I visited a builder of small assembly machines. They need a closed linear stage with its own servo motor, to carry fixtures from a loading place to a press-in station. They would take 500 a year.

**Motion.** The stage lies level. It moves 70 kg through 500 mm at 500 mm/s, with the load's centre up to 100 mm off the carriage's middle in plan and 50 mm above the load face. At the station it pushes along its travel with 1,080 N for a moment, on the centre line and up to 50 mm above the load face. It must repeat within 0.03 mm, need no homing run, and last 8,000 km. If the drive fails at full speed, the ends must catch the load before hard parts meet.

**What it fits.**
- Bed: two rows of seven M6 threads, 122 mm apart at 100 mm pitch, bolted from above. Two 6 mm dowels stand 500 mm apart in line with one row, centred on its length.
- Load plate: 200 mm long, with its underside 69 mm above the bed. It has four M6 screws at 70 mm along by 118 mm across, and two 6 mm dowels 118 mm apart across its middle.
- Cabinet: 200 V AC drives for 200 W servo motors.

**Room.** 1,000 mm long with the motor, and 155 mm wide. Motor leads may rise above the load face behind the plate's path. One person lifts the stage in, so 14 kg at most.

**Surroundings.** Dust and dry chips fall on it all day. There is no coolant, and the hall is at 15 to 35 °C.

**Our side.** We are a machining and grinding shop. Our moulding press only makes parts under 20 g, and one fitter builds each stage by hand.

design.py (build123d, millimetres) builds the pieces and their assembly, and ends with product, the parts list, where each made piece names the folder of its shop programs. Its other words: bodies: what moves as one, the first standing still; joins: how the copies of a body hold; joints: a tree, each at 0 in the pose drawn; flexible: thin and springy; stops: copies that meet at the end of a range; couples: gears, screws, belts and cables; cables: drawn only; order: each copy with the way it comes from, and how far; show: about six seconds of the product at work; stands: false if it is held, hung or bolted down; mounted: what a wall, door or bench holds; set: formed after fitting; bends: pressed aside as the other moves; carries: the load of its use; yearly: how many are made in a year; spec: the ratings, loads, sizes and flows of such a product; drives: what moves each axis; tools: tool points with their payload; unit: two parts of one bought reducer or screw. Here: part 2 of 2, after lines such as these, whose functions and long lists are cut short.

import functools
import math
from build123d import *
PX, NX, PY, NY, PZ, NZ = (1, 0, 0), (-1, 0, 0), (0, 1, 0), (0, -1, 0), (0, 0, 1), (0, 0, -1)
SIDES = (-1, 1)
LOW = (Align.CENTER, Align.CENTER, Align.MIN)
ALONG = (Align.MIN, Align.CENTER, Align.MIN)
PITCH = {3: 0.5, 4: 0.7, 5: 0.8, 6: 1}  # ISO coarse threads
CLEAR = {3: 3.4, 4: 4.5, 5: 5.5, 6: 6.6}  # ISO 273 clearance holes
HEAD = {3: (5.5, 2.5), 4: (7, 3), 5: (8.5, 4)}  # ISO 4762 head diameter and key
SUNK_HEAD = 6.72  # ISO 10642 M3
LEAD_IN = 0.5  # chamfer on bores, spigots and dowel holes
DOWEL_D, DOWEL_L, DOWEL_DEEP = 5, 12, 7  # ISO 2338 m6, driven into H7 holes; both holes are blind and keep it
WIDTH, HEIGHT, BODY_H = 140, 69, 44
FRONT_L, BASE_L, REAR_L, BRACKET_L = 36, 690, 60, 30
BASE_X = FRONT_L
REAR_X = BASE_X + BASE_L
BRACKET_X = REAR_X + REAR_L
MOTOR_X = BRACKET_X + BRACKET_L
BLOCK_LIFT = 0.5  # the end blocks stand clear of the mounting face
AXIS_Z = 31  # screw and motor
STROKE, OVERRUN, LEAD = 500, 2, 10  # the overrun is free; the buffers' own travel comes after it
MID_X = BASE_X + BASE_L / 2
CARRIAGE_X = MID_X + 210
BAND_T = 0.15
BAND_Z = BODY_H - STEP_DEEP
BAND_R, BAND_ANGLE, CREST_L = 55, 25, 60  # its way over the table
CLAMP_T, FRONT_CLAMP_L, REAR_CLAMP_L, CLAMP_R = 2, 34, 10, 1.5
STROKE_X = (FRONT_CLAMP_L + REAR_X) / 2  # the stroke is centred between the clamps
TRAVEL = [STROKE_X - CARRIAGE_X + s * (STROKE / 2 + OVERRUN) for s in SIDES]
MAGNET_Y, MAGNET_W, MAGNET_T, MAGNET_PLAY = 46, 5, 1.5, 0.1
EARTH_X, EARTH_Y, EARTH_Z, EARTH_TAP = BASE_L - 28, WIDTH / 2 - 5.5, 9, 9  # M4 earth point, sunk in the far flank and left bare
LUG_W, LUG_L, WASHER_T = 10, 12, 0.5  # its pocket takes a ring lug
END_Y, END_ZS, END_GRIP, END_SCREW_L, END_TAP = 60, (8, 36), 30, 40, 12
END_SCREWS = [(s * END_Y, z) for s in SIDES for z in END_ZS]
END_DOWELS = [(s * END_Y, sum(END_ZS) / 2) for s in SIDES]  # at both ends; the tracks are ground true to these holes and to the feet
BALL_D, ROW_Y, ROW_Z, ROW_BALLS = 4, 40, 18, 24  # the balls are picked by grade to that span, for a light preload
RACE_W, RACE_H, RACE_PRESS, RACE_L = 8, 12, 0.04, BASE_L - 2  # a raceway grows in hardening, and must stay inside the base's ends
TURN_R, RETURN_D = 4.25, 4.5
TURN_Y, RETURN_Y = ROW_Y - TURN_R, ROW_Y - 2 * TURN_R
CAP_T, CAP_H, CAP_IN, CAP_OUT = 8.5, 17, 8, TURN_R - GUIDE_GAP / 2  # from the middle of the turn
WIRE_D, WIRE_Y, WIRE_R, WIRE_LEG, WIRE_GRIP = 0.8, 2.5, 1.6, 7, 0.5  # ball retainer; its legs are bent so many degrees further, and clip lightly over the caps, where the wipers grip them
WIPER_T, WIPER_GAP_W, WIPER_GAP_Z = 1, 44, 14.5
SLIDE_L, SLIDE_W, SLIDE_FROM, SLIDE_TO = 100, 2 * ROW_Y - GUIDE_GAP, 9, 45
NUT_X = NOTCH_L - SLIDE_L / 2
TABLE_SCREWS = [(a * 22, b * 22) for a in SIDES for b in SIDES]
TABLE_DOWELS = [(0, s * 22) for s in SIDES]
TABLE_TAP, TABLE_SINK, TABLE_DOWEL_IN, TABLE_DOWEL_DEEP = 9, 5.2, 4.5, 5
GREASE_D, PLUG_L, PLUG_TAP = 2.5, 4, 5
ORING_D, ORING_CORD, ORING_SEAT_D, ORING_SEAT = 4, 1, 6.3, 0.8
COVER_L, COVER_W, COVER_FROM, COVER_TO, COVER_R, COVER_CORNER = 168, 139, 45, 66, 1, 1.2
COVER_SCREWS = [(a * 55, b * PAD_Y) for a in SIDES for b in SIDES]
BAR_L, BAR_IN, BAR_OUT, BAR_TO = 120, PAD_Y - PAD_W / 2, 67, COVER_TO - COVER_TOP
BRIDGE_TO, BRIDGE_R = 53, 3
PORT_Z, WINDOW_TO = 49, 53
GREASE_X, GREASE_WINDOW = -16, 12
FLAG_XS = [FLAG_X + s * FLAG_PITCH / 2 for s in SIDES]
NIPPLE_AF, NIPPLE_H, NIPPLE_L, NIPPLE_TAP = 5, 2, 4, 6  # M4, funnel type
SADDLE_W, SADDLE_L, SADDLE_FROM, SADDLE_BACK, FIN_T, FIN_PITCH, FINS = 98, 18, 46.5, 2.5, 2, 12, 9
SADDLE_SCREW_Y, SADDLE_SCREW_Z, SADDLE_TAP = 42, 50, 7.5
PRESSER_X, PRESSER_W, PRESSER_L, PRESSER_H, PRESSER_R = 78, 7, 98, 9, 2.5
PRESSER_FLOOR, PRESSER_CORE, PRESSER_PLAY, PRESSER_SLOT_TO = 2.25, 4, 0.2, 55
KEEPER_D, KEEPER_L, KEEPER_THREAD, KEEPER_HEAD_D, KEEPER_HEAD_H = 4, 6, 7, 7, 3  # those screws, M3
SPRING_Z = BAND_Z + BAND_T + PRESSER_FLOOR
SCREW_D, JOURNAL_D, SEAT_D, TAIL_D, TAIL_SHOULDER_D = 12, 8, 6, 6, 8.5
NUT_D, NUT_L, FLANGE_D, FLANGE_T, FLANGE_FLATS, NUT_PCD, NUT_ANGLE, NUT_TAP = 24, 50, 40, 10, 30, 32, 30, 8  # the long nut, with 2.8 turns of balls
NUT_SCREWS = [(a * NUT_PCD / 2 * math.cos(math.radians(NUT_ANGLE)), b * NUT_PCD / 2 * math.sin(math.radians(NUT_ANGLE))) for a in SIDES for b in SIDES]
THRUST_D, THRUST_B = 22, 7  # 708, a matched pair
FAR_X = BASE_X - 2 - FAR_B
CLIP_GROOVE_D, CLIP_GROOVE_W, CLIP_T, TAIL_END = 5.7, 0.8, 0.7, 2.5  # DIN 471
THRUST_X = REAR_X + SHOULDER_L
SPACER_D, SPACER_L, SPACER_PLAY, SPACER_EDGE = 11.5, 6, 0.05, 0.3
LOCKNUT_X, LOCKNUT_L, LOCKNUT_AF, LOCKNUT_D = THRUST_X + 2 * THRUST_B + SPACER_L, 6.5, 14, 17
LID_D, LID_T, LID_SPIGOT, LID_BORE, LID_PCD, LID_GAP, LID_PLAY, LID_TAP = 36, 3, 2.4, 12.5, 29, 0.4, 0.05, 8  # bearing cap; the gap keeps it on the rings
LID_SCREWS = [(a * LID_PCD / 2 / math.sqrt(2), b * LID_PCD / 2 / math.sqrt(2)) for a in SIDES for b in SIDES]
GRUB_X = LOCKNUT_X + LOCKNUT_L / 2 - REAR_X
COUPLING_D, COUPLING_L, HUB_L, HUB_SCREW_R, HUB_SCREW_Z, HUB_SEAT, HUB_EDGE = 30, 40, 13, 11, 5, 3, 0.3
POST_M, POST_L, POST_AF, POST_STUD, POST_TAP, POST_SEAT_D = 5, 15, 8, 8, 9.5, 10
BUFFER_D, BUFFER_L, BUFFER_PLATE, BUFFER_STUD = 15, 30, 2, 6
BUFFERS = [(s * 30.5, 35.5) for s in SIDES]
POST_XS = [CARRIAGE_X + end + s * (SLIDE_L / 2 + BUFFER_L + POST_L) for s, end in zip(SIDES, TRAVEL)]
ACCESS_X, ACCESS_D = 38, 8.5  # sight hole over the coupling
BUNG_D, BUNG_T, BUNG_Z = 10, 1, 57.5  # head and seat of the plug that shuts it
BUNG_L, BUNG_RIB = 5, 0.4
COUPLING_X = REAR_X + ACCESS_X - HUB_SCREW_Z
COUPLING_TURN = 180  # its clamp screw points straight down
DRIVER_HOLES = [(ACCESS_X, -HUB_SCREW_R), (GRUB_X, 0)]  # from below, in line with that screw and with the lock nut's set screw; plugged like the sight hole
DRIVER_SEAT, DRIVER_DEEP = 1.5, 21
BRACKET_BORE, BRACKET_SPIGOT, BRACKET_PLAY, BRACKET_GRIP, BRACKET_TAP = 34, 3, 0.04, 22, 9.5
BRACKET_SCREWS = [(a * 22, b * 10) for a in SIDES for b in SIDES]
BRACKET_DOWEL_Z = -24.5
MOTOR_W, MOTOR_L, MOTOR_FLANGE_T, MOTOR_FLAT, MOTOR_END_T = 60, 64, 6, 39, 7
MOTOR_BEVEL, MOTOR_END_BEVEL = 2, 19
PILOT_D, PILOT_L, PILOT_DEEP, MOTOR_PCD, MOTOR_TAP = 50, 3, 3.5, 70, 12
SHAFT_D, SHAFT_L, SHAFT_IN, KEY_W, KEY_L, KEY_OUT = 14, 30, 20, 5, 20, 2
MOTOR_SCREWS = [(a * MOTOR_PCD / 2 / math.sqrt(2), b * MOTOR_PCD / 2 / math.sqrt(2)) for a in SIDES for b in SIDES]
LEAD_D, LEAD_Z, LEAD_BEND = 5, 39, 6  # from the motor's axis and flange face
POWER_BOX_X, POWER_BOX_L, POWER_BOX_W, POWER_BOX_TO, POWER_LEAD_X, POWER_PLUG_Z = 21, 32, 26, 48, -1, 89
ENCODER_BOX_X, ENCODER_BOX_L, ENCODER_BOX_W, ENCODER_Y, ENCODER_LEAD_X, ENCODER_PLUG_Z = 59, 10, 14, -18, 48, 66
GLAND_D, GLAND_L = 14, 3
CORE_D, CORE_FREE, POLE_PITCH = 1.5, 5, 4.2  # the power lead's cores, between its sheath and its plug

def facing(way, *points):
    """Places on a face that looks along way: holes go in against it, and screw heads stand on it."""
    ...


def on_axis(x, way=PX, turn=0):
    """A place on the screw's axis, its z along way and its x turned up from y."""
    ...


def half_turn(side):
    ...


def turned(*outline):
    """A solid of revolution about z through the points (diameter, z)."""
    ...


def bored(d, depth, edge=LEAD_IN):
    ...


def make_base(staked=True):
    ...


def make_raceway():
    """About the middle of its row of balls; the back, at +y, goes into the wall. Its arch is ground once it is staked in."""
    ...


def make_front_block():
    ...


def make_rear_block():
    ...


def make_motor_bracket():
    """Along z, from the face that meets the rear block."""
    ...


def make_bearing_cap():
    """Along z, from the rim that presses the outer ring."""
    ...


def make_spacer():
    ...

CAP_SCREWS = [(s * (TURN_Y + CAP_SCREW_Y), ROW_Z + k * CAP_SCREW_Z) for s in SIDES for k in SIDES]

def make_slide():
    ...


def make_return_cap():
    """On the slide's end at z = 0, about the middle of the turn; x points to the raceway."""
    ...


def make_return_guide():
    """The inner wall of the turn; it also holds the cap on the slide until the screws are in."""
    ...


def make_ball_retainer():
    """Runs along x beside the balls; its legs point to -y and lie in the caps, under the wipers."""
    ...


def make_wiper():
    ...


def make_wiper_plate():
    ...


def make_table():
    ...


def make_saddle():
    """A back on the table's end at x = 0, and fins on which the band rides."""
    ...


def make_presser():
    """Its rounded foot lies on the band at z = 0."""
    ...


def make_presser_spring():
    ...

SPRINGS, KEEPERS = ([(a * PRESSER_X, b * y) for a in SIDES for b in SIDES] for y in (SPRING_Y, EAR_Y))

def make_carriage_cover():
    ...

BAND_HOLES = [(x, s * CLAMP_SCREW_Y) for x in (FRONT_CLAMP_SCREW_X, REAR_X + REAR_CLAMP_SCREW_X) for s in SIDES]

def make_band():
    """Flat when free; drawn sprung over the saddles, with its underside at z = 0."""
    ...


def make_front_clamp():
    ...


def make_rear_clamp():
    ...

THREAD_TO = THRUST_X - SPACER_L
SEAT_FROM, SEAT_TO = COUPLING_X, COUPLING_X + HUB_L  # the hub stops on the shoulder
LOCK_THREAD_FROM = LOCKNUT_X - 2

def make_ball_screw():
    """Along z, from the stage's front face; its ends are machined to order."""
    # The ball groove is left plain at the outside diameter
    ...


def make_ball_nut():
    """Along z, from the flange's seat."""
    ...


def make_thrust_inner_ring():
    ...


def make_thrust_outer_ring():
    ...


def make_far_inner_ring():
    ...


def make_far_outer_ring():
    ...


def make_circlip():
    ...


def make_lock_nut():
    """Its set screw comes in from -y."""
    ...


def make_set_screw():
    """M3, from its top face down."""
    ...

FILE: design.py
def jaws(count, first):
    """Sectors of 45 degrees in the coupling's ring."""
    with BuildSketch() as sectors:
        with PolarLocations(0, count, first):
            Polygon((0, 0), *[(COUPLING_D * math.cos(math.pi / 8), s * COUPLING_D * math.sin(math.pi / 8)) for s in SIDES], align=None)
        Circle(COUPLING_D / 2, mode=Mode.INTERSECT)
        Circle(COUPLING_D / 4, mode=Mode.SUBTRACT)
    return sectors.sketch


def hub(bore, keyway):
    """Along z, from its outer end; the slit lies at +x and the clamp screw comes from +y."""
    slit = 2 * HUB_SCREW_Z
    with BuildPart() as part:
        Cylinder(COUPLING_D / 2, HUB_L, align=LOW)
        with BuildSketch(Plane.XY.offset(HUB_L)):
            add(jaws(2, 90))
        extrude(amount=COUPLING_L - 2 * HUB_L - 1)
        with Locations(*facing(NZ, (0, 0, 0))):
            add(bored(bore, HUB_L, HUB_EDGE), mode=Mode.SUBTRACT)
        if keyway:
            Box(bore / 2 + KEY_OUT + 0.3, KEY_W, HUB_L, align=(Align.MAX, Align.CENTER, Align.MIN), mode=Mode.SUBTRACT)
        Box(COUPLING_D, 1, slit, align=ALONG, mode=Mode.SUBTRACT)
        with Locations((0, 0, slit)):
            Box(COUPLING_D, COUPLING_D, 0.8, align=ALONG, mode=Mode.SUBTRACT)
        with Locations(*facing(PY, (HUB_SCREW_R, HUB_SEAT, HUB_SCREW_Z))):
            Cylinder(3, COUPLING_D, align=LOW, mode=Mode.SUBTRACT)
            Cylinder(CLEAR[3] / 2, 2 * HUB_SEAT, mode=Mode.SUBTRACT)
            Hole(1.5)
    return part.part


def make_screw_hub():
    return hub(SEAT_D, keyway=False)


def make_motor_hub():
    return hub(SHAFT_D, keyway=True)


def make_spider():
    with BuildPart() as spider:
        with BuildSketch():
            Circle(COUPLING_D / 4)
            add(jaws(4, 45))
            Circle(SEAT_D / 2 + 1, mode=Mode.SUBTRACT)
        extrude(amount=COUPLING_L - 2 * HUB_L)
    return spider.part


def make_motor_case():
    """Along x, from its flange face."""
    half, flat = MOTOR_W / 2, MOTOR_FLAT / 2
    with BuildPart() as case:
        with BuildSketch(Plane.YZ) as flange:
            Rectangle(MOTOR_W, MOTOR_W)
            chamfer(flange.vertices(), 2.5)
        extrude(amount=MOTOR_L)
        with BuildSketch(Plane.YZ.offset(MOTOR_FLANGE_T)):  # the corners are relieved for the screws and their key
            with Locations(*[(a * half, b * half) for a in SIDES for b in SIDES]):
                RectangleRounded(2 * (half - flat), 2 * (half - flat), 5)
            with Locations(*[(a * u, b * v) for a in SIDES for b in SIDES for u, v in ((half, flat), (flat, half))]):  # and the ribs beside them bevelled
                RegularPolygon(MOTOR_BEVEL, 4)
        extrude(amount=MOTOR_L, mode=Mode.SUBTRACT)
        with BuildSketch(Plane.YZ.offset(MOTOR_L - MOTOR_END_T)):  # the encoder's cover steps in at its lower corners
            with Locations(*[(s * half, -half) for s in SIDES]):
                RegularPolygon(MOTOR_END_BEVEL, 4)
        extrude(amount=MOTOR_END_T, mode=Mode.SUBTRACT)
        for x in (MOTOR_FLANGE_T + 3, MOTOR_L - MOTOR_END_T):  # seams of the end shields
            with BuildSketch(Plane.YZ.offset(x)):
                Rectangle(MOTOR_W + 1, MOTOR_W + 1)
                Rectangle(MOTOR_W - 0.8, MOTOR_W - 0.8, mode=Mode.SUBTRACT)
            extrude(amount=0.4, mode=Mode.SUBTRACT)
        with Locations(*facing(NX, (0, 0, 0))):
            add(turned((0, 0), (PILOT_D - 0.02, 0), (PILOT_D - 0.02, PILOT_L - LEAD_IN), (PILOT_D - 1, PILOT_L), (0, PILOT_L)))
            Hole(SHAFT_D / 2 + 0.05, SHAFT_IN + 0.05)
        with Locations(*facing(NX, *[(0, y, z) for y, z in MOTOR_SCREWS])):
            Hole(CLEAR[5] / 2, MOTOR_FLANGE_T)
        with BuildSketch(Plane.XY.offset(half)):  # the power connector's foot
            with Locations((POWER_BOX_X + POWER_BOX_L / 2 + 1, 0)):
                RectangleRounded(POWER_BOX_L + 2, POWER_BOX_W + 5, 2)
        extrude(amount=7)
        with BuildSketch(Plane.XZ):  # its hood
            with BuildLine():
                back = POWER_BOX_X + POWER_BOX_L
                Polyline((back, POWER_BOX_TO - 5), (back, half), (POWER_BOX_X, half), (POWER_BOX_X, POWER_BOX_TO - 1), (POWER_BOX_X + 10, POWER_BOX_TO - 1))
                ThreePointArc((POWER_BOX_X + 10, POWER_BOX_TO - 1), (POWER_BOX_X + 19, POWER_BOX_TO), (back, POWER_BOX_TO - 5))
            make_face()
        extrude(amount=POWER_BOX_W / 2, both=True)
        ears = [(x, s * POWER_BOX_W / 2, half + 7) for x in (POWER_BOX_X + 2.5, back - 1) for s in SIDES]
        with Locations(*ears):  # and its four screws, in the notched corners
            Cylinder(3.5, POWER_BOX_TO, align=LOW, mode=Mode.SUBTRACT)
            Cylinder(1.9, 1.6, align=LOW)
        with BuildSketch(Plane.XY.offset(half)):  # the encoder connector's foot
            with Locations((ENCODER_BOX_X + ENCODER_BOX_L / 2, ENCODER_Y)):
                RectangleRounded(ENCODER_BOX_L + 6, ENCODER_BOX_W, 1)
        extrude(amount=3)
        with BuildSketch(Plane.XY.offset(half + 3)):  # its flange
            with Locations((ENCODER_BOX_X + ENCODER_BOX_L / 2, ENCODER_Y)):
                RectangleRounded(ENCODER_BOX_L + 7, ENCODER_BOX_W + 10, 3)
        extrude(amount=7)
        with BuildSketch(Plane.XY.offset(half + 3)):  # and hood
            with Locations((ENCODER_BOX_X + ENCODER_BOX_L / 2, ENCODER_Y)):
                RectangleRounded(ENCODER_BOX_L, ENCODER_BOX_W, 1.5)
        extrude(amount=POWER_BOX_TO - half - 3)
        with Locations(*facing(NX, (POWER_BOX_X, 0, LEAD_Z), (ENCODER_BOX_X - 1, ENCODER_Y, LEAD_Z))):  # glands
            add(turned((0, -2), (GLAND_D, -2), (GLAND_D, GLAND_L - 1), (GLAND_D - 2, GLAND_L), (0, GLAND_L)))
        with Locations(*facing(NX, (ENCODER_BOX_X - 1, ENCODER_Y, LEAD_Z))):  # the encoder's is a fluted nut
            with PolarLocations(GLAND_D / 2, 8):
                Cylinder(1.2, GLAND_L, align=LOW, mode=Mode.SUBTRACT)
    return case.part


def make_motor_shaft():
    """Along z, from the motor's flange face; the key lies at -x."""
    with BuildPart() as shaft:
        add(turned((0, -SHAFT_IN), (SHAFT_D, -SHAFT_IN), (SHAFT_D, SHAFT_L - LEAD_IN), (SHAFT_D - 1, SHAFT_L), (0, SHAFT_L)))
        with BuildSketch(Plane.YZ):
            with Locations((0, SHAFT_L - 2 - KEY_L / 2)):
                SlotOverall(KEY_L, KEY_W, rotation=90)
        extrude(amount=-SHAFT_D / 2 - KEY_OUT)
    return shaft.part


def make_power_plug():
    """Four poles, keyed by its latch; along z from the lead's end."""
    with BuildPart() as plug:
        Box(11, 11, 11, align=LOW)
        Box(9.6, 9.6, 20, align=LOW)
        Box(12, 12, 1.5, align=LOW)
        chamfer(plug.edges().filter_by(Axis.Z), 0.8)
        with BuildSketch(Plane.XZ):  # latch
            Polygon((-4.5, 8), (-4.5, 18), (-6.5, 18), (-8, 4), (-6.8, 4), (-6.2, 8), align=None)
        extrude(amount=2, both=True)
    return plug.part


def make_encoder_plug():
    """Nine poles, in a shell with a screwed cable clamp; along z from the lead's end."""
    with BuildPart() as plug:
        for z, size in ((0, (19, 13)), (8, (19, 13)), (13, (21, 18)), (19, (21, 18))):
            with BuildSketch(Plane.XY.offset(z)):
                Rectangle(*size)
        loft(ruled=True)
        with Locations((0, 0, 19)):
            Box(16.5, 16.5, 15, align=LOW)
            Box(14, 14, 27, align=LOW)
        with Locations(*facing(NY, *[(s * 6.5, -6.5, 4) for s in SIDES])):  # the clamp's screws
            Hole(2, 1.5)
    return plug.part


def make_magnetic_strip():
    with BuildPart() as strip:
        Box(RACE_L, MAGNET_W, MAGNET_T, align=LOW)
    return strip.part


def make_buffer_post():
    with BuildPart() as post:
        with BuildSketch():
            RegularPolygon(POST_AF / 2, 6, major_radius=False)
        extrude(amount=POST_L)
        neck = POST_M - 1.1
        add(turned((0, 0), (neck, 0), (neck, -1), (POST_M, -1), *shank(POST_M, POST_STUD)))
        with Locations((0, 0, POST_L)):
            Hole(POST_M / 2, POST_STUD)
    return post.part


def make_buffer_stud():
    return turned((0, BUFFER_PLATE), (BUFFER_D - 2, BUFFER_PLATE), (BUFFER_D - 2, 0), (POST_M, 0), *shank(POST_M, BUFFER_STUD))


def make_buffer():
    with BuildPart() as buffer:
        Cylinder(BUFFER_D / 2, BUFFER_L, align=LOW)
        fillet(buffer.edges().group_by(Axis.Z)[-1], 1.5)
        Cylinder(BUFFER_D / 2 - 1, BUFFER_PLATE, align=LOW, mode=Mode.SUBTRACT)
    return buffer.part


def make_access_plug():
    """Along z, from the underside of its head; two ribs grip the hole, and a pick lifts it by the dimple."""
    stem, rib = ACCESS_D - BUNG_RIB, ACCESS_D + BUNG_RIB
    ribs = [p for z in (-BUNG_L / 5, -3 * BUNG_L / 5) for p in ((stem, z), (rib, z), (stem, z - BUNG_L / 4))]
    return turned((0, BUNG_T - 1.5), (1.5, BUNG_T - 1.5), (1.5, BUNG_T), (BUNG_D - 0.2, BUNG_T), (BUNG_D - 0.2, 0), (stem, 0), *ribs, (stem - 1, -BUNG_L), (0, -BUNG_L))


def make_grease_nipple():
    with BuildPart() as nipple:
        with BuildSketch():
            RegularPolygon(NIPPLE_AF / 2, 6, major_radius=False)
        extrude(amount=NIPPLE_H)
        add(turned((0, 0), (4, 0), (4, 0.4 - NIPPLE_L), (3.2, -NIPPLE_L), (0, -NIPPLE_L)))
        add(turned((0, NIPPLE_H), (4, NIPPLE_H), (1.5, NIPPLE_H - 1), (0, NIPPLE_H - 1)), mode=Mode.SUBTRACT)
        with Locations((0, 0, -NIPPLE_L)):
            Cylinder(1, NIPPLE_L, align=LOW, mode=Mode.SUBTRACT)
    return nipple.part


def make_earth_washer():
    """DIN 6797 A 4.3, pressed flat."""
    with BuildPart() as washer:
        with BuildSketch():
            Circle(4)
            Circle(2.15, mode=Mode.SUBTRACT)
            with PolarLocations(4, 8):
                Rectangle(1.8, 1.2, mode=Mode.SUBTRACT)
        extrude(amount=WASHER_T)
    return washer.part


def make_o_ring():
    with BuildPart() as ring:
        Torus((ORING_D + ORING_CORD) / 2, ORING_CORD / 2)
    return ring.part


def make_ball():
    with BuildPart() as ball:
        Sphere(BALL_D / 2)
    return ball.part


def make_dowel():
    return turned((0, 0), (DOWEL_D - 1, 0), (DOWEL_D, 0.5), (DOWEL_D, DOWEL_L - 0.5), (DOWEL_D - 1, DOWEL_L), (0, DOWEL_L))


def shank(m, length):
    return (m, 0.12 * m - length), (0.76 * m, -length), (0, -length)


def make_cap_screw(m, length):
    head, key = HEAD[m]
    with BuildPart() as screw:
        add(turned((0, m), (head - 0.16 * m, m), (head, 0.9 * m), (head, 0), (m, 0), *shank(m, length)))
        with BuildSketch(Plane.XY.offset(m)):
            RegularPolygon(key / 2, 6, major_radius=False)
        extrude(amount=-0.55 * m, mode=Mode.SUBTRACT)
    return screw.part


def make_shoulder_screw():
    """M3, from the shoulder's end, which seats on the tapped part."""
    top, neck_d, neck_l = KEEPER_L + KEEPER_HEAD_H, 2.2, 1.5
    with BuildPart() as screw:
        add(turned(
            (0, top), (KEEPER_HEAD_D - 0.6, top), (KEEPER_HEAD_D, top - 0.3), (KEEPER_HEAD_D, KEEPER_L), (KEEPER_D, KEEPER_L), (KEEPER_D, 0),
            (neck_d, 0), (neck_d, -neck_l), (3, -neck_l), *shank(3, KEEPER_THREAD),
        ))
        with BuildSketch(Plane.XY.offset(top)):
            RegularPolygon(1, 6, major_radius=False)
        extrude(amount=-1.5, mode=Mode.SUBTRACT)
    return screw.part


def make_pan_screw(length):
    """ISO 7045 M3."""
    with BuildPart() as screw:
        Cylinder(2.8, 2.4, align=LOW)
        fillet(screw.edges().group_by(Axis.Z)[-1], 1.3)
        add(turned((0, 0), (3, 0), *shank(3, length)))
        with Locations((0, 0, 2.4)):
            Box(3, 0.7, 2.8, mode=Mode.SUBTRACT)
            Box(0.7, 3, 2.8, mode=Mode.SUBTRACT)
    return screw.part


def make_countersunk_screw(length):
    """ISO 10642 M3."""
    with BuildPart() as screw:
        add(turned((0, 0), (SUNK_HEAD, 0), (3, (3 - SUNK_HEAD) / 2), *shank(3, length)))
        with BuildSketch():
            RegularPolygon(1, 6, major_radius=False)
        extrude(amount=-1.3, mode=Mode.SUBTRACT)
    return screw.part


# Places

CARRIAGE = Location((CARRIAGE_X, 0, 0))
MOTOR = Location((MOTOR_X, 0, AXIS_Z))
EARTH = facing(PY, (BASE_X + EARTH_X, EARTH_Y, EARTH_Z))[0]
CORNERS = [(end, side) for end in SIDES for side in SIDES]
CAPS = [CARRIAGE * Location(Plane(origin=(end * SLIDE_L / 2, side * TURN_Y, ROW_Z), x_dir=(0, side, 0), z_dir=(end, 0, 0))) for end, side in CORNERS]
BALL_XS = [SLIDE_L * ((k + 0.5) / ROW_BALLS - 0.5) for k in range(ROW_BALLS)]
TURN_ANGLES = (30, 90, 150)  # from the loaded row
TURN_BALLS = [(TURN_R * math.cos(math.radians(a)), 0, TURN_R * math.sin(math.radians(a))) for a in TURN_ANGLES]
SCREW_HUB = on_axis(COUPLING_X, PX, COUPLING_TURN)
MOTOR_HUB = on_axis(COUPLING_X + COUPLING_L, NX, COUPLING_TURN + 90)
POSTS = [place for way, x in zip((PX, NX), POST_XS) for place in facing(way, *[(x, y, z) for y, z in BUFFERS])]
BUNGS = [Location((REAR_X + ACCESS_X, 0, BUNG_Z)), *facing(NZ, *[(REAR_X + x, y, BLOCK_LIFT + DRIVER_SEAT) for x, y in DRIVER_HOLES])]


def wiper_place(end, out):
    return CARRIAGE * Location(Plane(origin=(end * (SLIDE_L / 2 + CAP_T + out), 0, 0), x_dir=(0, end, 0), z_dir=(end, 0, 0)))


if __name__ == "__main__":
    raceway, strip, ball, dowel = make_raceway(), make_magnetic_strip(), make_ball(), make_dowel()
    return_cap, return_guide, retainer = make_return_cap(), make_return_guide(), make_ball_retainer()
    end_wiper, wiper_plate, saddle, presser, spring = make_wiper(), make_wiper_plate(), make_saddle(), make_presser(), make_presser_spring()
    spacer, thrust_inner, thrust_outer = make_spacer(), make_thrust_inner_ring(), make_thrust_outer_ring()
    post, buffer_stud, buffer, nipple, o_ring = make_buffer_post(), make_buffer_stud(), make_buffer(), make_grease_nipple(), make_o_ring()
    bung, keeper, set_screw, pan_m3x8, sunk_m3x8 = make_access_plug(), make_shoulder_screw(), make_set_screw(), make_pan_screw(8), make_countersunk_screw(8)
    m3x6, m3x8, m3x10, m3x12, m3x16 = (make_cap_screw(3, length) for length in (6, 8, 10, 12, 16))
    m4x8, m4x16, m4x30 = (make_cap_screw(4, length) for length in (8, 16, 30))
    m5x10, m5x16, m5x40 = (make_cap_screw(5, length) for length in (10, 16, END_SCREW_L))
    lid_x = THRUST_X + 2 * THRUST_B

    assembly = Compound(children=[
        Location((BASE_X, 0, 0)) * make_base(),  # Base-1
        *[Location((MID_X, s * ROW_Y, ROW_Z), half_turn(s)) * raceway for s in SIDES],  # Raceway
        *[Location((MID_X, s * MAGNET_Y, BAND_Z - MAGNET_T - MAGNET_PLAY)) * strip for s in SIDES],  # Magnetic strip
        EARTH * make_earth_washer(),  # Earth washer-1
        EARTH * Location((0, 0, WASHER_T)) * m4x8,  # Earth screw-1
        Location((0, 0, 0)) * make_front_block(),  # Front block-1
        Location((REAR_X, 0, 0)) * make_rear_block(),  # Rear block-1
        *[place * bung for place in BUNGS],  # Access plug
        *[place * dowel for place in facing(PX, *[(x - DOWEL_L / 2, y, z) for x in (REAR_X, BASE_X) for y, z in END_DOWELS])],  # Block dowel
        *[place * m5x40 for way, x in ((NX, BASE_X), (PX, REAR_X)) for place in facing(way, *[(x + way[0] * END_GRIP, y, z) for y, z in END_SCREWS])],  # Block screw
        *[place * post for place in POSTS],  # Buffer post
        *[place * Location((0, 0, POST_L)) * buffer_stud for place in POSTS],  # Buffer stud
        *[place * Location((0, 0, POST_L)) * buffer for place in POSTS],  # Buffer
        on_axis(FAR_X) * make_far_outer_ring(),  # Far bearing outer ring-1
        *[on_axis(THRUST_X + k * THRUST_B) * thrust_outer for k in range(2)],  # Thrust bearing outer ring
        on_axis(lid_x) * make_bearing_cap(),  # Bearing cap-1
        *[place * m3x10 for place in facing(PX, *[(lid_x + LID_SPIGOT + LID_T, y, AXIS_Z + z) for y, z in LID_SCREWS])],  # Bearing cap screw
        on_axis(BRACKET_X) * make_motor_bracket(),  # Motor bracket-1
        on_axis(BRACKET_X - DOWEL_L / 2) * Location((0, BRACKET_DOWEL_Z, 0)) * dowel,  # Bracket dowel-1
        *[place * m4x30 for place in facing(PX, *[(BRACKET_X + BRACKET_GRIP, y, AXIS_Z + z) for y, z in BRACKET_SCREWS])],  # Bracket screw
        MOTOR * make_motor_case(),  # Servo motor case-1
        MOTOR * Location((POWER_LEAD_X, 0, POWER_PLUG_Z)) * make_power_plug(),  # Power plug-1
        MOTOR * Location((ENCODER_LEAD_X, ENCODER_Y, ENCODER_PLUG_Z)) * make_encoder_plug(),  # Encoder plug-1
        *[MOTOR * place * m5x16 for place in facing(PX, *[(MOTOR_FLANGE_T, y, z) for y, z in MOTOR_SCREWS])],  # Motor screw
        Location((0, 0, BAND_Z)) * make_band(),  # Band-1
        Location((0, 0, BAND_Z + BAND_T)) * make_front_clamp(),  # Front clamp-1
        Location((REAR_X, 0, BAND_Z + BAND_T)) * make_rear_clamp(),  # Rear clamp-1
        *[Location((x, y, BAND_Z + BAND_T + CLAMP_T)) * pan_m3x8 for x, y in BAND_HOLES],  # Clamp screw
        on_axis(0) * make_ball_screw(),  # Ball screw-1
        on_axis(FAR_X) * make_far_inner_ring(),  # Far bearing inner ring-1
        on_axis(FAR_X - CLIP_T) * make_circlip(),  # Circlip-1
        *[on_axis(THRUST_X + k * THRUST_B) * thrust_inner for k in range(2)],  # Thrust bearing inner ring
        *[on_axis(x + SPACER_L, NX) * spacer for x in (THREAD_TO, lid_x)],  # Spacer
        on_axis(LOCKNUT_X) * make_lock_nut(),  # Lock nut-1
        facing(NZ, (REAR_X + GRUB_X, 0, AXIS_Z - JOURNAL_D / 2 - PLUG_L))[0] * set_screw,  # Lock nut set screw-1
        SCREW_HUB * make_screw_hub(),  # Coupling screw hub-1
        SCREW_HUB * Location((0, 0, HUB_L)) * make_spider(),  # Coupling spider-1
        MOTOR_HUB * make_motor_hub(),  # Coupling motor hub-1
        *[place * facing(PY, (HUB_SCREW_R, HUB_SEAT, HUB_SCREW_Z))[0] * m3x12 for place in (SCREW_HUB, MOTOR_HUB)],  # Coupling screw
        on_axis(MOTOR_X, NX, COUPLING_TURN + 90) * make_motor_shaft(),  # Servo motor shaft-1
        CARRIAGE * make_slide(),  # Slide-1
        *[CARRIAGE * facing((0, s, 0), (GREASE_X, s * SLIDE_W / 2, AXIS_Z))[0] * set_screw for s in SIDES],  # Grease plug
        *[place * return_cap for place in CAPS],  # Return cap
        *[place * return_guide for place in CAPS],  # Return guide
        *[Location((CARRIAGE_X + x, s * y, ROW_Z)) * ball for y in (ROW_Y, RETURN_Y) for s in SIDES for x in BALL_XS],  # Ball
        *[place * Location(at) * ball for place in CAPS for at in TURN_BALLS],  # Ball
        *[Location((CARRIAGE_X, s * (ROW_Y + WIRE_Y), ROW_Z), half_turn(s)) * retainer for s in SIDES],  # Ball retainer
        *[wiper_place(s, 0) * end_wiper for s in SIDES],  # Wiper
        *[wiper_place(s, WIPER_T) * wiper_plate for s in SIDES],  # Wiper plate
        *[wiper_place(s, 2 * WIPER_T) * Location(at) * m3x16 for s in SIDES for at in CAP_SCREWS],  # Return cap screw
        on_axis(CARRIAGE_X + NUT_X) * make_ball_nut(),  # Ball nut-1
        *[CARRIAGE * place * m4x16 for place in facing(NX, *[(NUT_X - FLANGE_T, y, AXIS_Z + z) for y, z in NUT_SCREWS])],  # Nut screw
        CARRIAGE * make_table(),  # Table-1
        *[CARRIAGE * Location((x, y, SLIDE_TO + TABLE_DOWEL_IN - DOWEL_L)) * dowel for x, y in TABLE_DOWELS],  # Table dowel
        *[CARRIAGE * Location((x, y, BRIDGE_TO - TABLE_SINK)) * m5x10 for x, y in TABLE_SCREWS],  # Table screw
        *[CARRIAGE * Location((GREASE_X, s * RETURN_Y, SLIDE_TO + ORING_SEAT / 2)) * o_ring for s in SIDES],  # O-ring
        *[CARRIAGE * facing((0, s, 0), (GREASE_X, s * BAR_OUT, PORT_Z))[0] * nipple for s in SIDES],  # Grease nipple
        *[CARRIAGE * place * m3x6 for place in facing(NY, *[(x, -BAR_OUT, PORT_Z) for x in FLAG_XS])],  # Flag screw
        *[CARRIAGE * Location((s * CREST_L / 2, 0, 0), half_turn(s)) * saddle for s in SIDES],  # Saddle
        *[CARRIAGE * facing((end, 0, 0), (end * (CREST_L / 2 + SADDLE_BACK), side * SADDLE_SCREW_Y, SADDLE_SCREW_Z))[0] * m3x8 for end, side in CORNERS],  # Saddle screw
        *[CARRIAGE * Location((s * PRESSER_X, 0, BAND_Z + BAND_T)) * presser for s in SIDES],  # Presser
        *[CARRIAGE * Location((x, y, SPRING_Z)) * spring for x, y in SPRINGS],  # Presser spring
        *[CARRIAGE * place * keeper for place in facing(NZ, *[(x, y, PRESSER_SLOT_TO) for x, y in KEEPERS])],  # Presser screw
        CARRIAGE * make_carriage_cover(),  # Carriage cover-1
        *[CARRIAGE * Location((x, y, COVER_TO)) * sunk_m3x8 for x, y in COVER_SCREWS],  # Cover screw
    ])


def copies(name, last, first=1):
    return [f"{name}-{k}" for k in range(first, last + 1)]


def put(names, way=None, travel=30):
    step = {"put": [names] if isinstance(names, str) else names}
    return {**step, "from": list(way), "travel": travel} if way else step


def thread(male, d, pitch, start, end):
    return {"male": male, "d": d, "pitch": pitch, "from": list(start), "to": list(end)}


def lead(gland_x, y, rise_x, top):
    """The way of a motor lead: forward out of its gland, and up toward its plug."""
    x, z = MOTOR_X + rise_x, AXIS_Z + LEAD_Z
    return [((MOTOR_X + gland_x, y, z), NX), ((x + LEAD_BEND, y, z), NX), ((x, y, z + LEAD_BEND), PZ), ((x, y, AXIS_Z + top), PZ)]


def cable(d, finish, way):
    return {"d": d, "finish": finish, "through": [["frame", list(at), list(heading)] for at, heading in way]}


def ball_feed(end, side):
    """Fills half a circuit: each ball is snapped past the retainer at the middle of its track, and those after it push it on round the turn."""
    row, turn = SIDES.index(side), CORNERS.index((end, side))
    places = [k for k, x in enumerate(BALL_XS) if x * end > 0][::end]

    def round_turn(angle):
        return [(end * (SLIDE_L / 2 + TURN_R * math.sin(math.radians(a))), side * (TURN_Y + TURN_R * math.cos(math.radians(a)))) for a in range(angle, -1, -30)]

    ways = [
        *[((2 + row) * ROW_BALLS + k, [(BALL_XS[k], side * RETURN_Y), *round_turn(180)]) for k in places],
        *[(4 * ROW_BALLS + len(TURN_ANGLES) * turn + k, round_turn(angle)) for k, angle in reversed(list(enumerate(TURN_ANGLES)))],
        *[(row * ROW_BALLS + k, [(BALL_XS[k], side * ROW_Y)]) for k in reversed(places)],
    ]
    mouth = BALL_XS[places[0]]
    steps = []
    for k, way in ways:
        way = [*way, *([] if way[-1][0] == mouth else [(mouth, side * ROW_Y)]), (mouth, side * (ROW_Y + 3 * BALL_D))]
        steps.append({"put": [f"Ball-{k + 1}"], "path": [[round(b[0] - a[0], 3), round(b[1] - a[1], 3), 0] for a, b in zip(way, way[1:])]})
    return steps


ALUMINIUM = {"material": "aluminium 6061-T6", "finish": "#dfe3e6 anodised aluminium"}
SERVO = "AC servo motor 200 W, 200 V, 0.64 N m, 2.24 N m peak, 3000 rpm, 60 flange, 17-bit absolute encoder, with leads and plugs"
BALL_SCREW = "ball screw and nut 12 x 10, C7, ends machined, nut 24 x 50 with 2.8 turns, 6.3 kN"
COUPLING = "jaw coupling 30 x 40, clamping hubs 6 and 14, 7 N m"
THRUST = "angular contact ball bearing 708-2RS, 8 x 22 x 7, matched DF, 4.4 kN axial"
FAR = "ball bearing 606-2Z, 6 x 17 x 6"
BUFFER = "polyurethane buffer 15 x 30, 95 Shore A, with stud M5 x 6"
MOTOR_RATED, MOTOR_PEAK, MOTOR_RPM, EFFICIENCY = 0.64, 2.24, 3000, 0.9
NEWTONS_PER_NM = 2 * math.pi * EFFICIENCY / (LEAD / 1000)
PAYLOAD, PUSH = 70, 1080
BALLS = 4 * ROW_BALLS + len(CAPS) * len(TURN_BALLS)
ON_CARRIAGE = [
    "Slide-1", "Ball nut-1", "Table-1", "Carriage cover-1", *copies("Ball", BALLS), *copies("Return cap screw", 8),
    *[c for name in ("Return cap", "Return guide", "Nut screw", "Table screw", "Saddle screw", "Presser spring", "Presser screw", "Cover screw") for c in copies(name, 4)],
    *[c for name in ("Grease plug", "Ball retainer", "Wiper", "Wiper plate", "Table dowel", "O-ring", "Grease nipple", "Flag screw", "Saddle", "Presser") for c in copies(name, 2)],
]
COUPLING_PARTS = ["Coupling screw hub-1", "Coupling spider-1", "Coupling motor hub-1", *copies("Coupling screw", 2)]
POWER_LEAD = lead(POWER_BOX_X - GLAND_L, 0, POWER_LEAD_X, POWER_PLUG_Z - CORE_FREE)
POLES = [((MOTOR_X + POWER_LEAD_X + a * POLE_PITCH / 2, b * POLE_PITCH / 2, AXIS_Z + POWER_PLUG_Z), PZ) for a, b in CORNERS]

product = {
    "name": "Band-sealed ball screw stage 140 x 69, stroke 500",
    "yearly": 500,
    "pieces": {
        "Base": {"folder": "base", **ALUMINIUM, "material": "aluminium 6063-T6", "set": True},
        "Raceway": {"folder": "raceway", "material": "bearing steel 100Cr6", "finish": "ground steel"},
        "Front block": {"folder": "front_block", **ALUMINIUM},
        "Rear block": {"folder": "rear_block", **ALUMINIUM},
        "Motor bracket": {"folder": "motor_bracket", **ALUMINIUM},
        "Bearing cap": {"folder": "bearing_cap", "material": "steel C45", "finish": "blackened steel"},
        "Spacer": {"folder": "spacer", "material": "steel C45", "finish": "blackened steel"},
        "Slide": {"folder": "slide", "material": "case-hardening steel 16MnCr5", "finish": "ground steel"},
        "Return cap": {"folder": "return_cap", "material": "acetal (POM)", "finish": "black plastic"},
        "Return guide": {"folder": "return_guide", "material": "acetal (POM)", "finish": "black plastic"},
        "Ball retainer": {"folder": "ball_retainer", "material": "stainless spring steel 301", "finish": "stainless steel", "flexible": True},
        "Wiper": {"folder": "wiper", "material": "rubber NBR", "finish": "black rubber"},
        "Wiper plate": {"folder": "wiper_plate", "material": "stainless steel 304", "finish": "stainless steel"},
        "Table": {"folder": "table", **ALUMINIUM, "material": "aluminium 7075-T6"},
        "Saddle": {"folder": "saddle", "material": "acetal (POM)", "finish": "white plastic"},
        "Presser": {"folder": "presser", "material": "acetal (POM)", "finish": "#2f4a3c plastic"},
        "Presser spring": {"folder": "presser_spring", "material": "stainless steel 304", "finish": "stainless steel"},
        "Carriage cover": {"folder": "carriage_cover", **ALUMINIUM},
        "Band": {"folder": "band", "material": "stainless spring steel 301", "finish": "stainless steel", "flexible": True},  # hard-rolled, and so magnetic
        "Front clamp": {"folder": "front_clamp", "material": "stainless steel 304", "finish": "stainless steel"},
        "Rear clamp": {"folder": "rear_clamp", "material": "stainless steel 304", "finish": "stainless steel"},
        "Servo motor case": {"bought": SERVO, "material": "aluminium", "finish": "black paint", "grams": 750},
        "Servo motor shaft": {"bought": SERVO, "material": "steel", "finish": "bright steel", "grams": 62},
        "Power plug": {"bought": SERVO, "material": "PA6", "finish": "black plastic", "grams": 6},
        "Encoder plug": {"bought": SERVO, "material": "PA6", "finish": "black plastic", "grams": 18},
        "Coupling screw hub": {"bought": COUPLING, "material": "aluminium", "finish": "aluminium", "grams": 26, "threads": [thread(False, 3, PITCH[3], (HUB_SCREW_R, -0.5, HUB_SCREW_Z), (HUB_SCREW_R, -10, HUB_SCREW_Z))]},
        "Coupling motor hub": {"bought": COUPLING, "material": "aluminium", "finish": "aluminium", "grams": 22, "threads": [thread(False, 3, PITCH[3], (HUB_SCREW_R, -0.5, HUB_SCREW_Z), (HUB_SCREW_R, -10, HUB_SCREW_Z))]},
        "Coupling spider": {"bought": COUPLING, "material": "TPU", "finish": "red plastic", "grams": 7},
        "Coupling screw": {"bought": "ISO4762 M3x12", "finish": "black steel"},
        "Ball screw": {"bought": BALL_SCREW, "material": "bearing steel", "finish": "bright steel", "grams": 590,
                       "threads": [thread(True, SCREW_D, LEAD, (0, 0, BASE_X), (0, 0, THREAD_TO)), thread(True, JOURNAL_D, 1, (0, 0, LOCK_THREAD_FROM), (0, 0, SEAT_FROM))]},
        "Ball nut": {"bought": BALL_SCREW, "material": "bearing steel", "finish": "grey steel", "grams": 165, "threads": [thread(False, SCREW_D, LEAD, (0, 0, -FLANGE_T), (0, 0, NUT_L - FLANGE_T))]},

        "Thrust bearing inner ring": {"bought": THRUST, "material": "bearing steel", "finish": "bright steel", "grams": 4},
        "Thrust bearing outer ring": {"bought": THRUST, "material": "bearing steel", "finish": "bright steel", "grams": 8},
        "Far bearing inner ring": {"bought": FAR, "material": "bearing steel", "finish": "bright steel", "grams": 2},
        "Far bearing outer ring": {"bought": FAR, "material": "bearing steel", "finish": "bright steel", "grams": 4},
        "Circlip": {"bought": "shaft circlip DIN 471 6 x 0.7, groove 5.7 x 0.8", "material": "spring steel", "finish": "blackened spring steel", "grams": 0.143, "flexible": True},
        "Lock nut": {"bought": "bearing lock nut M8 x 1, 14 across flats", "material": "steel", "finish": "black steel", "grams": 7,
                     "threads": [thread(False, JOURNAL_D, 1, (0, 0, 0), (0, 0, LOCKNUT_L)), thread(False, 3, PITCH[3], (0, -LOCKNUT_D / 2, LOCKNUT_L / 2), (0, -JOURNAL_D / 2, LOCKNUT_L / 2))]},
        "Lock nut set screw": {"bought": "brass-padded locking grub M3 x 4", "material": "steel", "finish": "black steel", "grams": 0.14, "threads": [thread(True, 3, PITCH[3], (0, 0, 0), (0, 0, -PLUG_L))]},
        "Ball": {"bought": f"BALL {BALL_D}", "material": "bearing steel", "finish": "bright steel"},
        "Access plug": {"bought": "ribbed blanking plug for an 8.5 hole, head 10", "material": "TPE", "finish": "white plastic", "grams": 0.3},
        # The strip is rubber filled with ferrite, and the buffer cast polyurethane
        "Magnetic strip": {"bought": "rubber-bonded ferrite magnet strip 5 x 1.5, cut to length", "material": "rubber", "finish": "black rubber", "grams": 19},
        "Buffer post": {"bought": "male-female hexagon standoff M5 x 15 + 8, 8 across flats, steel", "material": "steel", "finish": "zinc steel", "grams": 6.4,
                        "threads": [thread(True, POST_M, PITCH[POST_M], (0, 0, -1), (0, 0, -POST_STUD)), thread(False, POST_M, PITCH[POST_M], (0, 0, POST_L), (0, 0, POST_L - POST_STUD))]},
        "Buffer stud": {"bought": BUFFER, "material": "zinc steel", "finish": "zinc steel", "grams": 3, "threads": [thread(True, POST_M, PITCH[POST_M], (0, 0, 0), (0, 0, -BUFFER_STUD))]},
        "Buffer": {"bought": BUFFER, "material": "TPU", "finish": "black rubber", "grams": 6},
        "Grease nipple": {"bought": "funnel grease nipple M4, 5 across flats", "material": "steel", "finish": "black steel", "grams": 0.6, "threads": [thread(True, 4, PITCH[4], (0, 0, 0), (0, 0, -NIPPLE_L))]},
        "O-ring": {"bought": f"ORING {ORING_D}x{ORING_CORD}", "material": "rubber NBR"},
        # The grease plugs, the buffers, and all screws on the carriage and at the bearings go in with medium thread locker
        "Grease plug": {"bought": "ISO4026 M3x4"},
        "Presser screw": {"bought": "shoulder screw 4 x 6, M3, 12.9", "material": "alloy steel 12.9", "finish": "blackened steel", "grams": 1.7, "threads": [thread(True, 3, PITCH[3], (0, 0, -1.5), (0, 0, -KEEPER_THREAD))]},
        "Earth washer": {"bought": "toothed lock washer DIN 6797 A 4.3 x 8 x 0.5", "material": "spring steel", "finish": "zinc steel", "grams": 0.1},
        "Earth screw": {"bought": "ISO4762 M4x8", "finish": "stainless steel"},
        "Block dowel": {"bought": "ISO2338 5x12"},
        "Bracket dowel": {"bought": "ISO2338 5x12"},
        "Table dowel": {"bought": "ISO2338 5x12"},
        "Block screw": {"bought": "ISO4762 M5x40", "finish": "black steel"},
        "Motor screw": {"bought": "ISO4762 M5x16", "finish": "black steel"},
        "Table screw": {"bought": "ISO4762 M5x10", "finish": "black steel"},
        "Bracket screw": {"bought": "ISO4762 M4x30", "finish": "black steel"},
        "Nut screw": {"bought": "ISO4762 M4x16", "finish": "black steel"},
        "Return cap screw": {"bought": "ISO4762 M3x16", "finish": "black steel"},
        "Bearing cap screw": {"bought": "ISO4762 M3x10", "finish": "black steel"},
        "Saddle screw": {"bought": "ISO4762 M3x8", "finish": "black steel"},
        "Flag screw": {"bought": "ISO4762 M3x6", "finish": "stainless steel"},
        "Clamp screw": {"bought": "ISO7045 M3x8", "finish": "stainless steel"},
        "Cover screw": {"bought": "ISO10642 M3x8", "finish": "stainless steel"},
    },
    "bodies": {
        "frame": ["Base-1"],
        "carriage": ON_CARRIAGE,
        "spindle": ["Ball screw-1", "Far bearing inner ring-1", "Circlip-1", *copies("Thrust bearing inner ring", 2), *copies("Spacer", 2), "Lock nut-1", "Lock nut set screw-1", *COUPLING_PARTS, "Servo motor shaft-1"],
    },
    "joins": [
        *[["Base-1", c, "stake"] for c in copies("Raceway", 2)],
        *[[c, "Base-1", "glue"] for c in copies("Magnetic strip", 2)],
        # The dowels are m6 in H7: a driving fit of up to 0.012, drawn size to size
        *[[c, "Base-1", "press"] for c in copies("Block dowel", 4)],
        *[[c, "Slide-1", "press"] for c in copies("Table dowel", 2)],
        ["Bracket dowel-1", "Rear block-1", "press"],
        *[[c, "Rear block-1", "press"] for c in copies("Access plug", len(BUNGS))],
        *[[f"Return guide-{k}", other, "press"] for k in range(1, len(CAPS) + 1) for other in (f"Return cap-{k}", "Slide-1")],
        ["Far bearing inner ring-1", "Ball screw-1", "press"],
        ["Circlip-1", "Ball screw-1", "snap"],
        ["Coupling screw hub-1", "Ball screw-1", "clamp"],
        ["Coupling motor hub-1", "Servo motor shaft-1", "clamp"],
    ],
    "joints": [
        {"name": "travel", "type": "slide", "on": "frame", "moves": "carriage", "at": [CARRIAGE_X, 0, ROW_Z], "axis": list(PX), "range": TRAVEL},
        {"name": "spindle", "type": "hinge", "on": "frame", "moves": "spindle", "at": [THRUST_X + THRUST_B, 0, AXIS_Z], "axis": list(PX)},
    ],
    "couples": [{"follows": "spindle", "drive": "travel", "ratio": -360 / LEAD, "between": ["Ball screw-1", "Ball nut-1"], "unit": True}],
    # Both buffers of an end meet the slide together; one is named
    "stops": [{"joint": "travel", "at": TRAVEL[0], "between": ["Slide-1", "Buffer-1"]}, {"joint": "travel", "at": TRAVEL[1], "between": ["Slide-1", "Buffer-3"]}],
    "bends": [["Band-1", c] for name in ("Saddle", "Presser") for c in copies(name, 2)],
    "drives": [{"joint": "travel", "by": ["Servo motor case-1", "Servo motor shaft-1"], "rated": math.floor(MOTOR_RATED * NEWTONS_PER_NM), "peak": math.floor(MOTOR_PEAK * NEWTONS_PER_NM), "speed": MOTOR_RPM * LEAD / 60, "brake": False}],
    "tools": [{"on": "Table-1", "at": [CARRIAGE_X, 0, HEIGHT], "payload_kg": PAYLOAD}],
    "carries": [{"on": ["Table-1"], "newtons": round(PAYLOAD * 9.81)}],
    # Supply: 200 to 240 V AC, 2 A, through a 6 A breaker to the servo drive in the user's cabinet.
    # Stop button (category 1): the drive brakes the motor at peak torque, 9 mm from top speed with the rated load, and its two-channel input then cuts the torque; without power its dynamic brake shorts the windings.
    # Motor: U, V, W and earth from the drive, 1.6 A rated and 5.6 A peak, which the drive must be able to feed, by the four-pole plug (9 A a pole) and the first lead (4 x 0.75 mm2); the earth core ends on the case.
    # Body: the machine's own earth wire (2.5 mm2, the user's) goes under the earth screw in the base.
    # Encoder: 5 V, 0.15 A, its 3.6 V battery and its data pair from the drive, by the nine-pole plug and the second lead (shielded, 6 x 0.2 mm2).
    # The motor has no brake, so this build works level. No switch is fitted: the drive keeps the travel's limits by the absolute encoder, the buffers catch an overrun, and the machine that takes the stage guards it.
    "cables": [
        cable(LEAD_D, "black rubber", POWER_LEAD),
        # U, V, W and earth lie side by side in the sheath, and are drawn on its middle line
        *[cable(CORE_D, finish, [*POWER_LEAD, pole]) for finish, pole in zip(["black rubber"] * 3 + ["green and yellow plastic"], POLES)],
        cable(LEAD_D, "black rubber", lead(ENCODER_BOX_X - 1 - GLAND_L, ENCODER_Y, ENCODER_LEAD_X, ENCODER_PLUG_Z)),
    ],
    "order": [
        put("Base-1"),
        *[{"put": [f"Raceway-{k + 1}"], "path": [[0, -s * RACE_W, 0], [0, 0, BODY_H]]} for k, s in enumerate(SIDES)],
        # The ribs are staked, both arches are ground in the base, and it is washed
        put(copies("Magnetic strip", 2), PZ), put("Earth washer-1", PY), put("Earth screw-1", PY),
        *[{"group": f"turn {k + 1}", "steps": [put(f"Return cap-{k + 1}"), put(f"Return guide-{k + 1}", (-end, 0, 0), 15)]} for k, (end, side) in enumerate(CORNERS)],
        {"group": "slide", "steps": [
            put("Slide-1"),
            put("Grease plug-1", NY), put("Grease plug-2", PY), put(copies("Table dowel", 2), PZ),
            put("@turn 1", NX), put("@turn 2", NX), put("@turn 3", PX), put("@turn 4", PX),
            put("Ball retainer-1", NY), put("Ball retainer-2", PY),
            put("Wiper-1", NX), put("Wiper plate-1", NX), put(copies("Return cap screw", 4), NX),
            put("Wiper-2", PX), put("Wiper plate-2", PX), put(copies("Return cap screw", 8, 5), PX),
            *[step for side in SIDES for end in SIDES for step in ball_feed(end, side)],
            put(["Ball screw-1", "Ball nut-1"], NX, 260), put(copies("Nut screw", 4), NX),
        ]},
        put("@slide", PX, REAR_X),
        put(copies("Block dowel", 2), PX), put(copies("Block dowel", 4, 3), NX),
        put("Spacer-1", PX, 60),
        {"group": "rear end", "steps": [
            put("Rear block-1"),
            *[put([f"Thrust bearing outer ring-{k}", f"Thrust bearing inner ring-{k}"], PX, REAR_L + 10) for k in (1, 2)],
            put("Bearing cap-1", PX, REAR_L), put(copies("Bearing cap screw", 4), PX, REAR_L),
            put("Bracket dowel-1", PX),
            put(copies("Buffer post", 4, 3), NX), *[put([f"Buffer stud-{k}", f"Buffer-{k}"], NX) for k in (3, 4)],
        ]},
        put("@rear end", PX, 100), put(copies("Block screw", 8, 5), PX, 80),
        put("Spacer-2", PX, REAR_L), put("Lock nut-1", PX, REAR_L), put("Lock nut set screw-1", NZ, 40),
        put("Coupling screw hub-1", PX, REAR_L), put("Coupling screw-1", NZ, 50), put(copies("Access plug", 3, 2), NZ), put("Access plug-1", PZ),
        put(["Far bearing inner ring-1", "Far bearing outer ring-1"], NX), put("Circlip-1", NX),
        {"group": "front end", "steps": [put("Front block-1"), put(copies("Buffer post", 2), PX), *[put([f"Buffer stud-{k}", f"Buffer-{k}"], PX) for k in (1, 2)]]},
        put("@front end", NX, 70), put(copies("Block screw", 4), NX, 60),
        put(copies("O-ring", 2), PZ),
        {"group": "table", "steps": [
            put("Table-1"), put("Grease nipple-1", NY), put("Grease nipple-2", PY),
            put("Saddle-1", NX, 40), put(copies("Saddle screw", 2), NX, 50), put("Saddle-2", PX, 40), put(copies("Saddle screw", 4, 3), PX, 50),
        ]},
        put("@table", PZ), put(copies("Table screw", 4), PZ, 40),
        put("Band-1", PZ, 40), put("Front clamp-1", PZ), put(copies("Clamp screw", 2), PZ),
        {"group": "cover", "steps": [put("Carriage cover-1"), put(copies("Presser spring", 4), NZ), put(copies("Presser", 2), NZ), put(copies("Presser screw", 4), NZ)]},
        put("@cover", PZ, 40), put(copies("Cover screw", 4), PZ), put(copies("Flag screw", 2), NY),
        # The pressers draw the band's free end in; after one full stroke it is clamped where it lies, unstretched
        put("Rear clamp-1", PZ), put(copies("Clamp screw", 4, 3), PZ),
        put("Motor bracket-1", PX), put(copies("Bracket screw", 4), PX, 50),
        {"group": "motor", "steps": [
            put(["Servo motor case-1", "Servo motor shaft-1", "Power plug-1", "Encoder plug-1"]),
            put(["Coupling motor hub-1", "Coupling spider-1"], NX, 40), put("Coupling screw-2", NY),
        ]},
        put("@motor", PX, 70), put(copies("Motor screw", 4), PX, 80),
    ],
    "show": [
        {"move": {"travel": TRAVEL[0] + OVERRUN}, "seconds": 1.8},
        {"move": {"travel": STROKE_X - CARRIAGE_X}, "seconds": 1.1},
        {"move": {"travel": TRAVEL[1] - OVERRUN}, "seconds": 1.3},
        {"move": {"travel": -100}, "seconds": 0.9},
        {"move": {"travel": 0}, "seconds": 0.9},
    ],
    "stands": False,
    "mounted": ["Base-1"],
    "spec": {
        "size": [None, WIDTH, None],
        "grams": 11000,
        "volts": 200,
        "watts": 200,
        "loads": [{"joint": "travel", "newtons": PUSH}],
    },
}
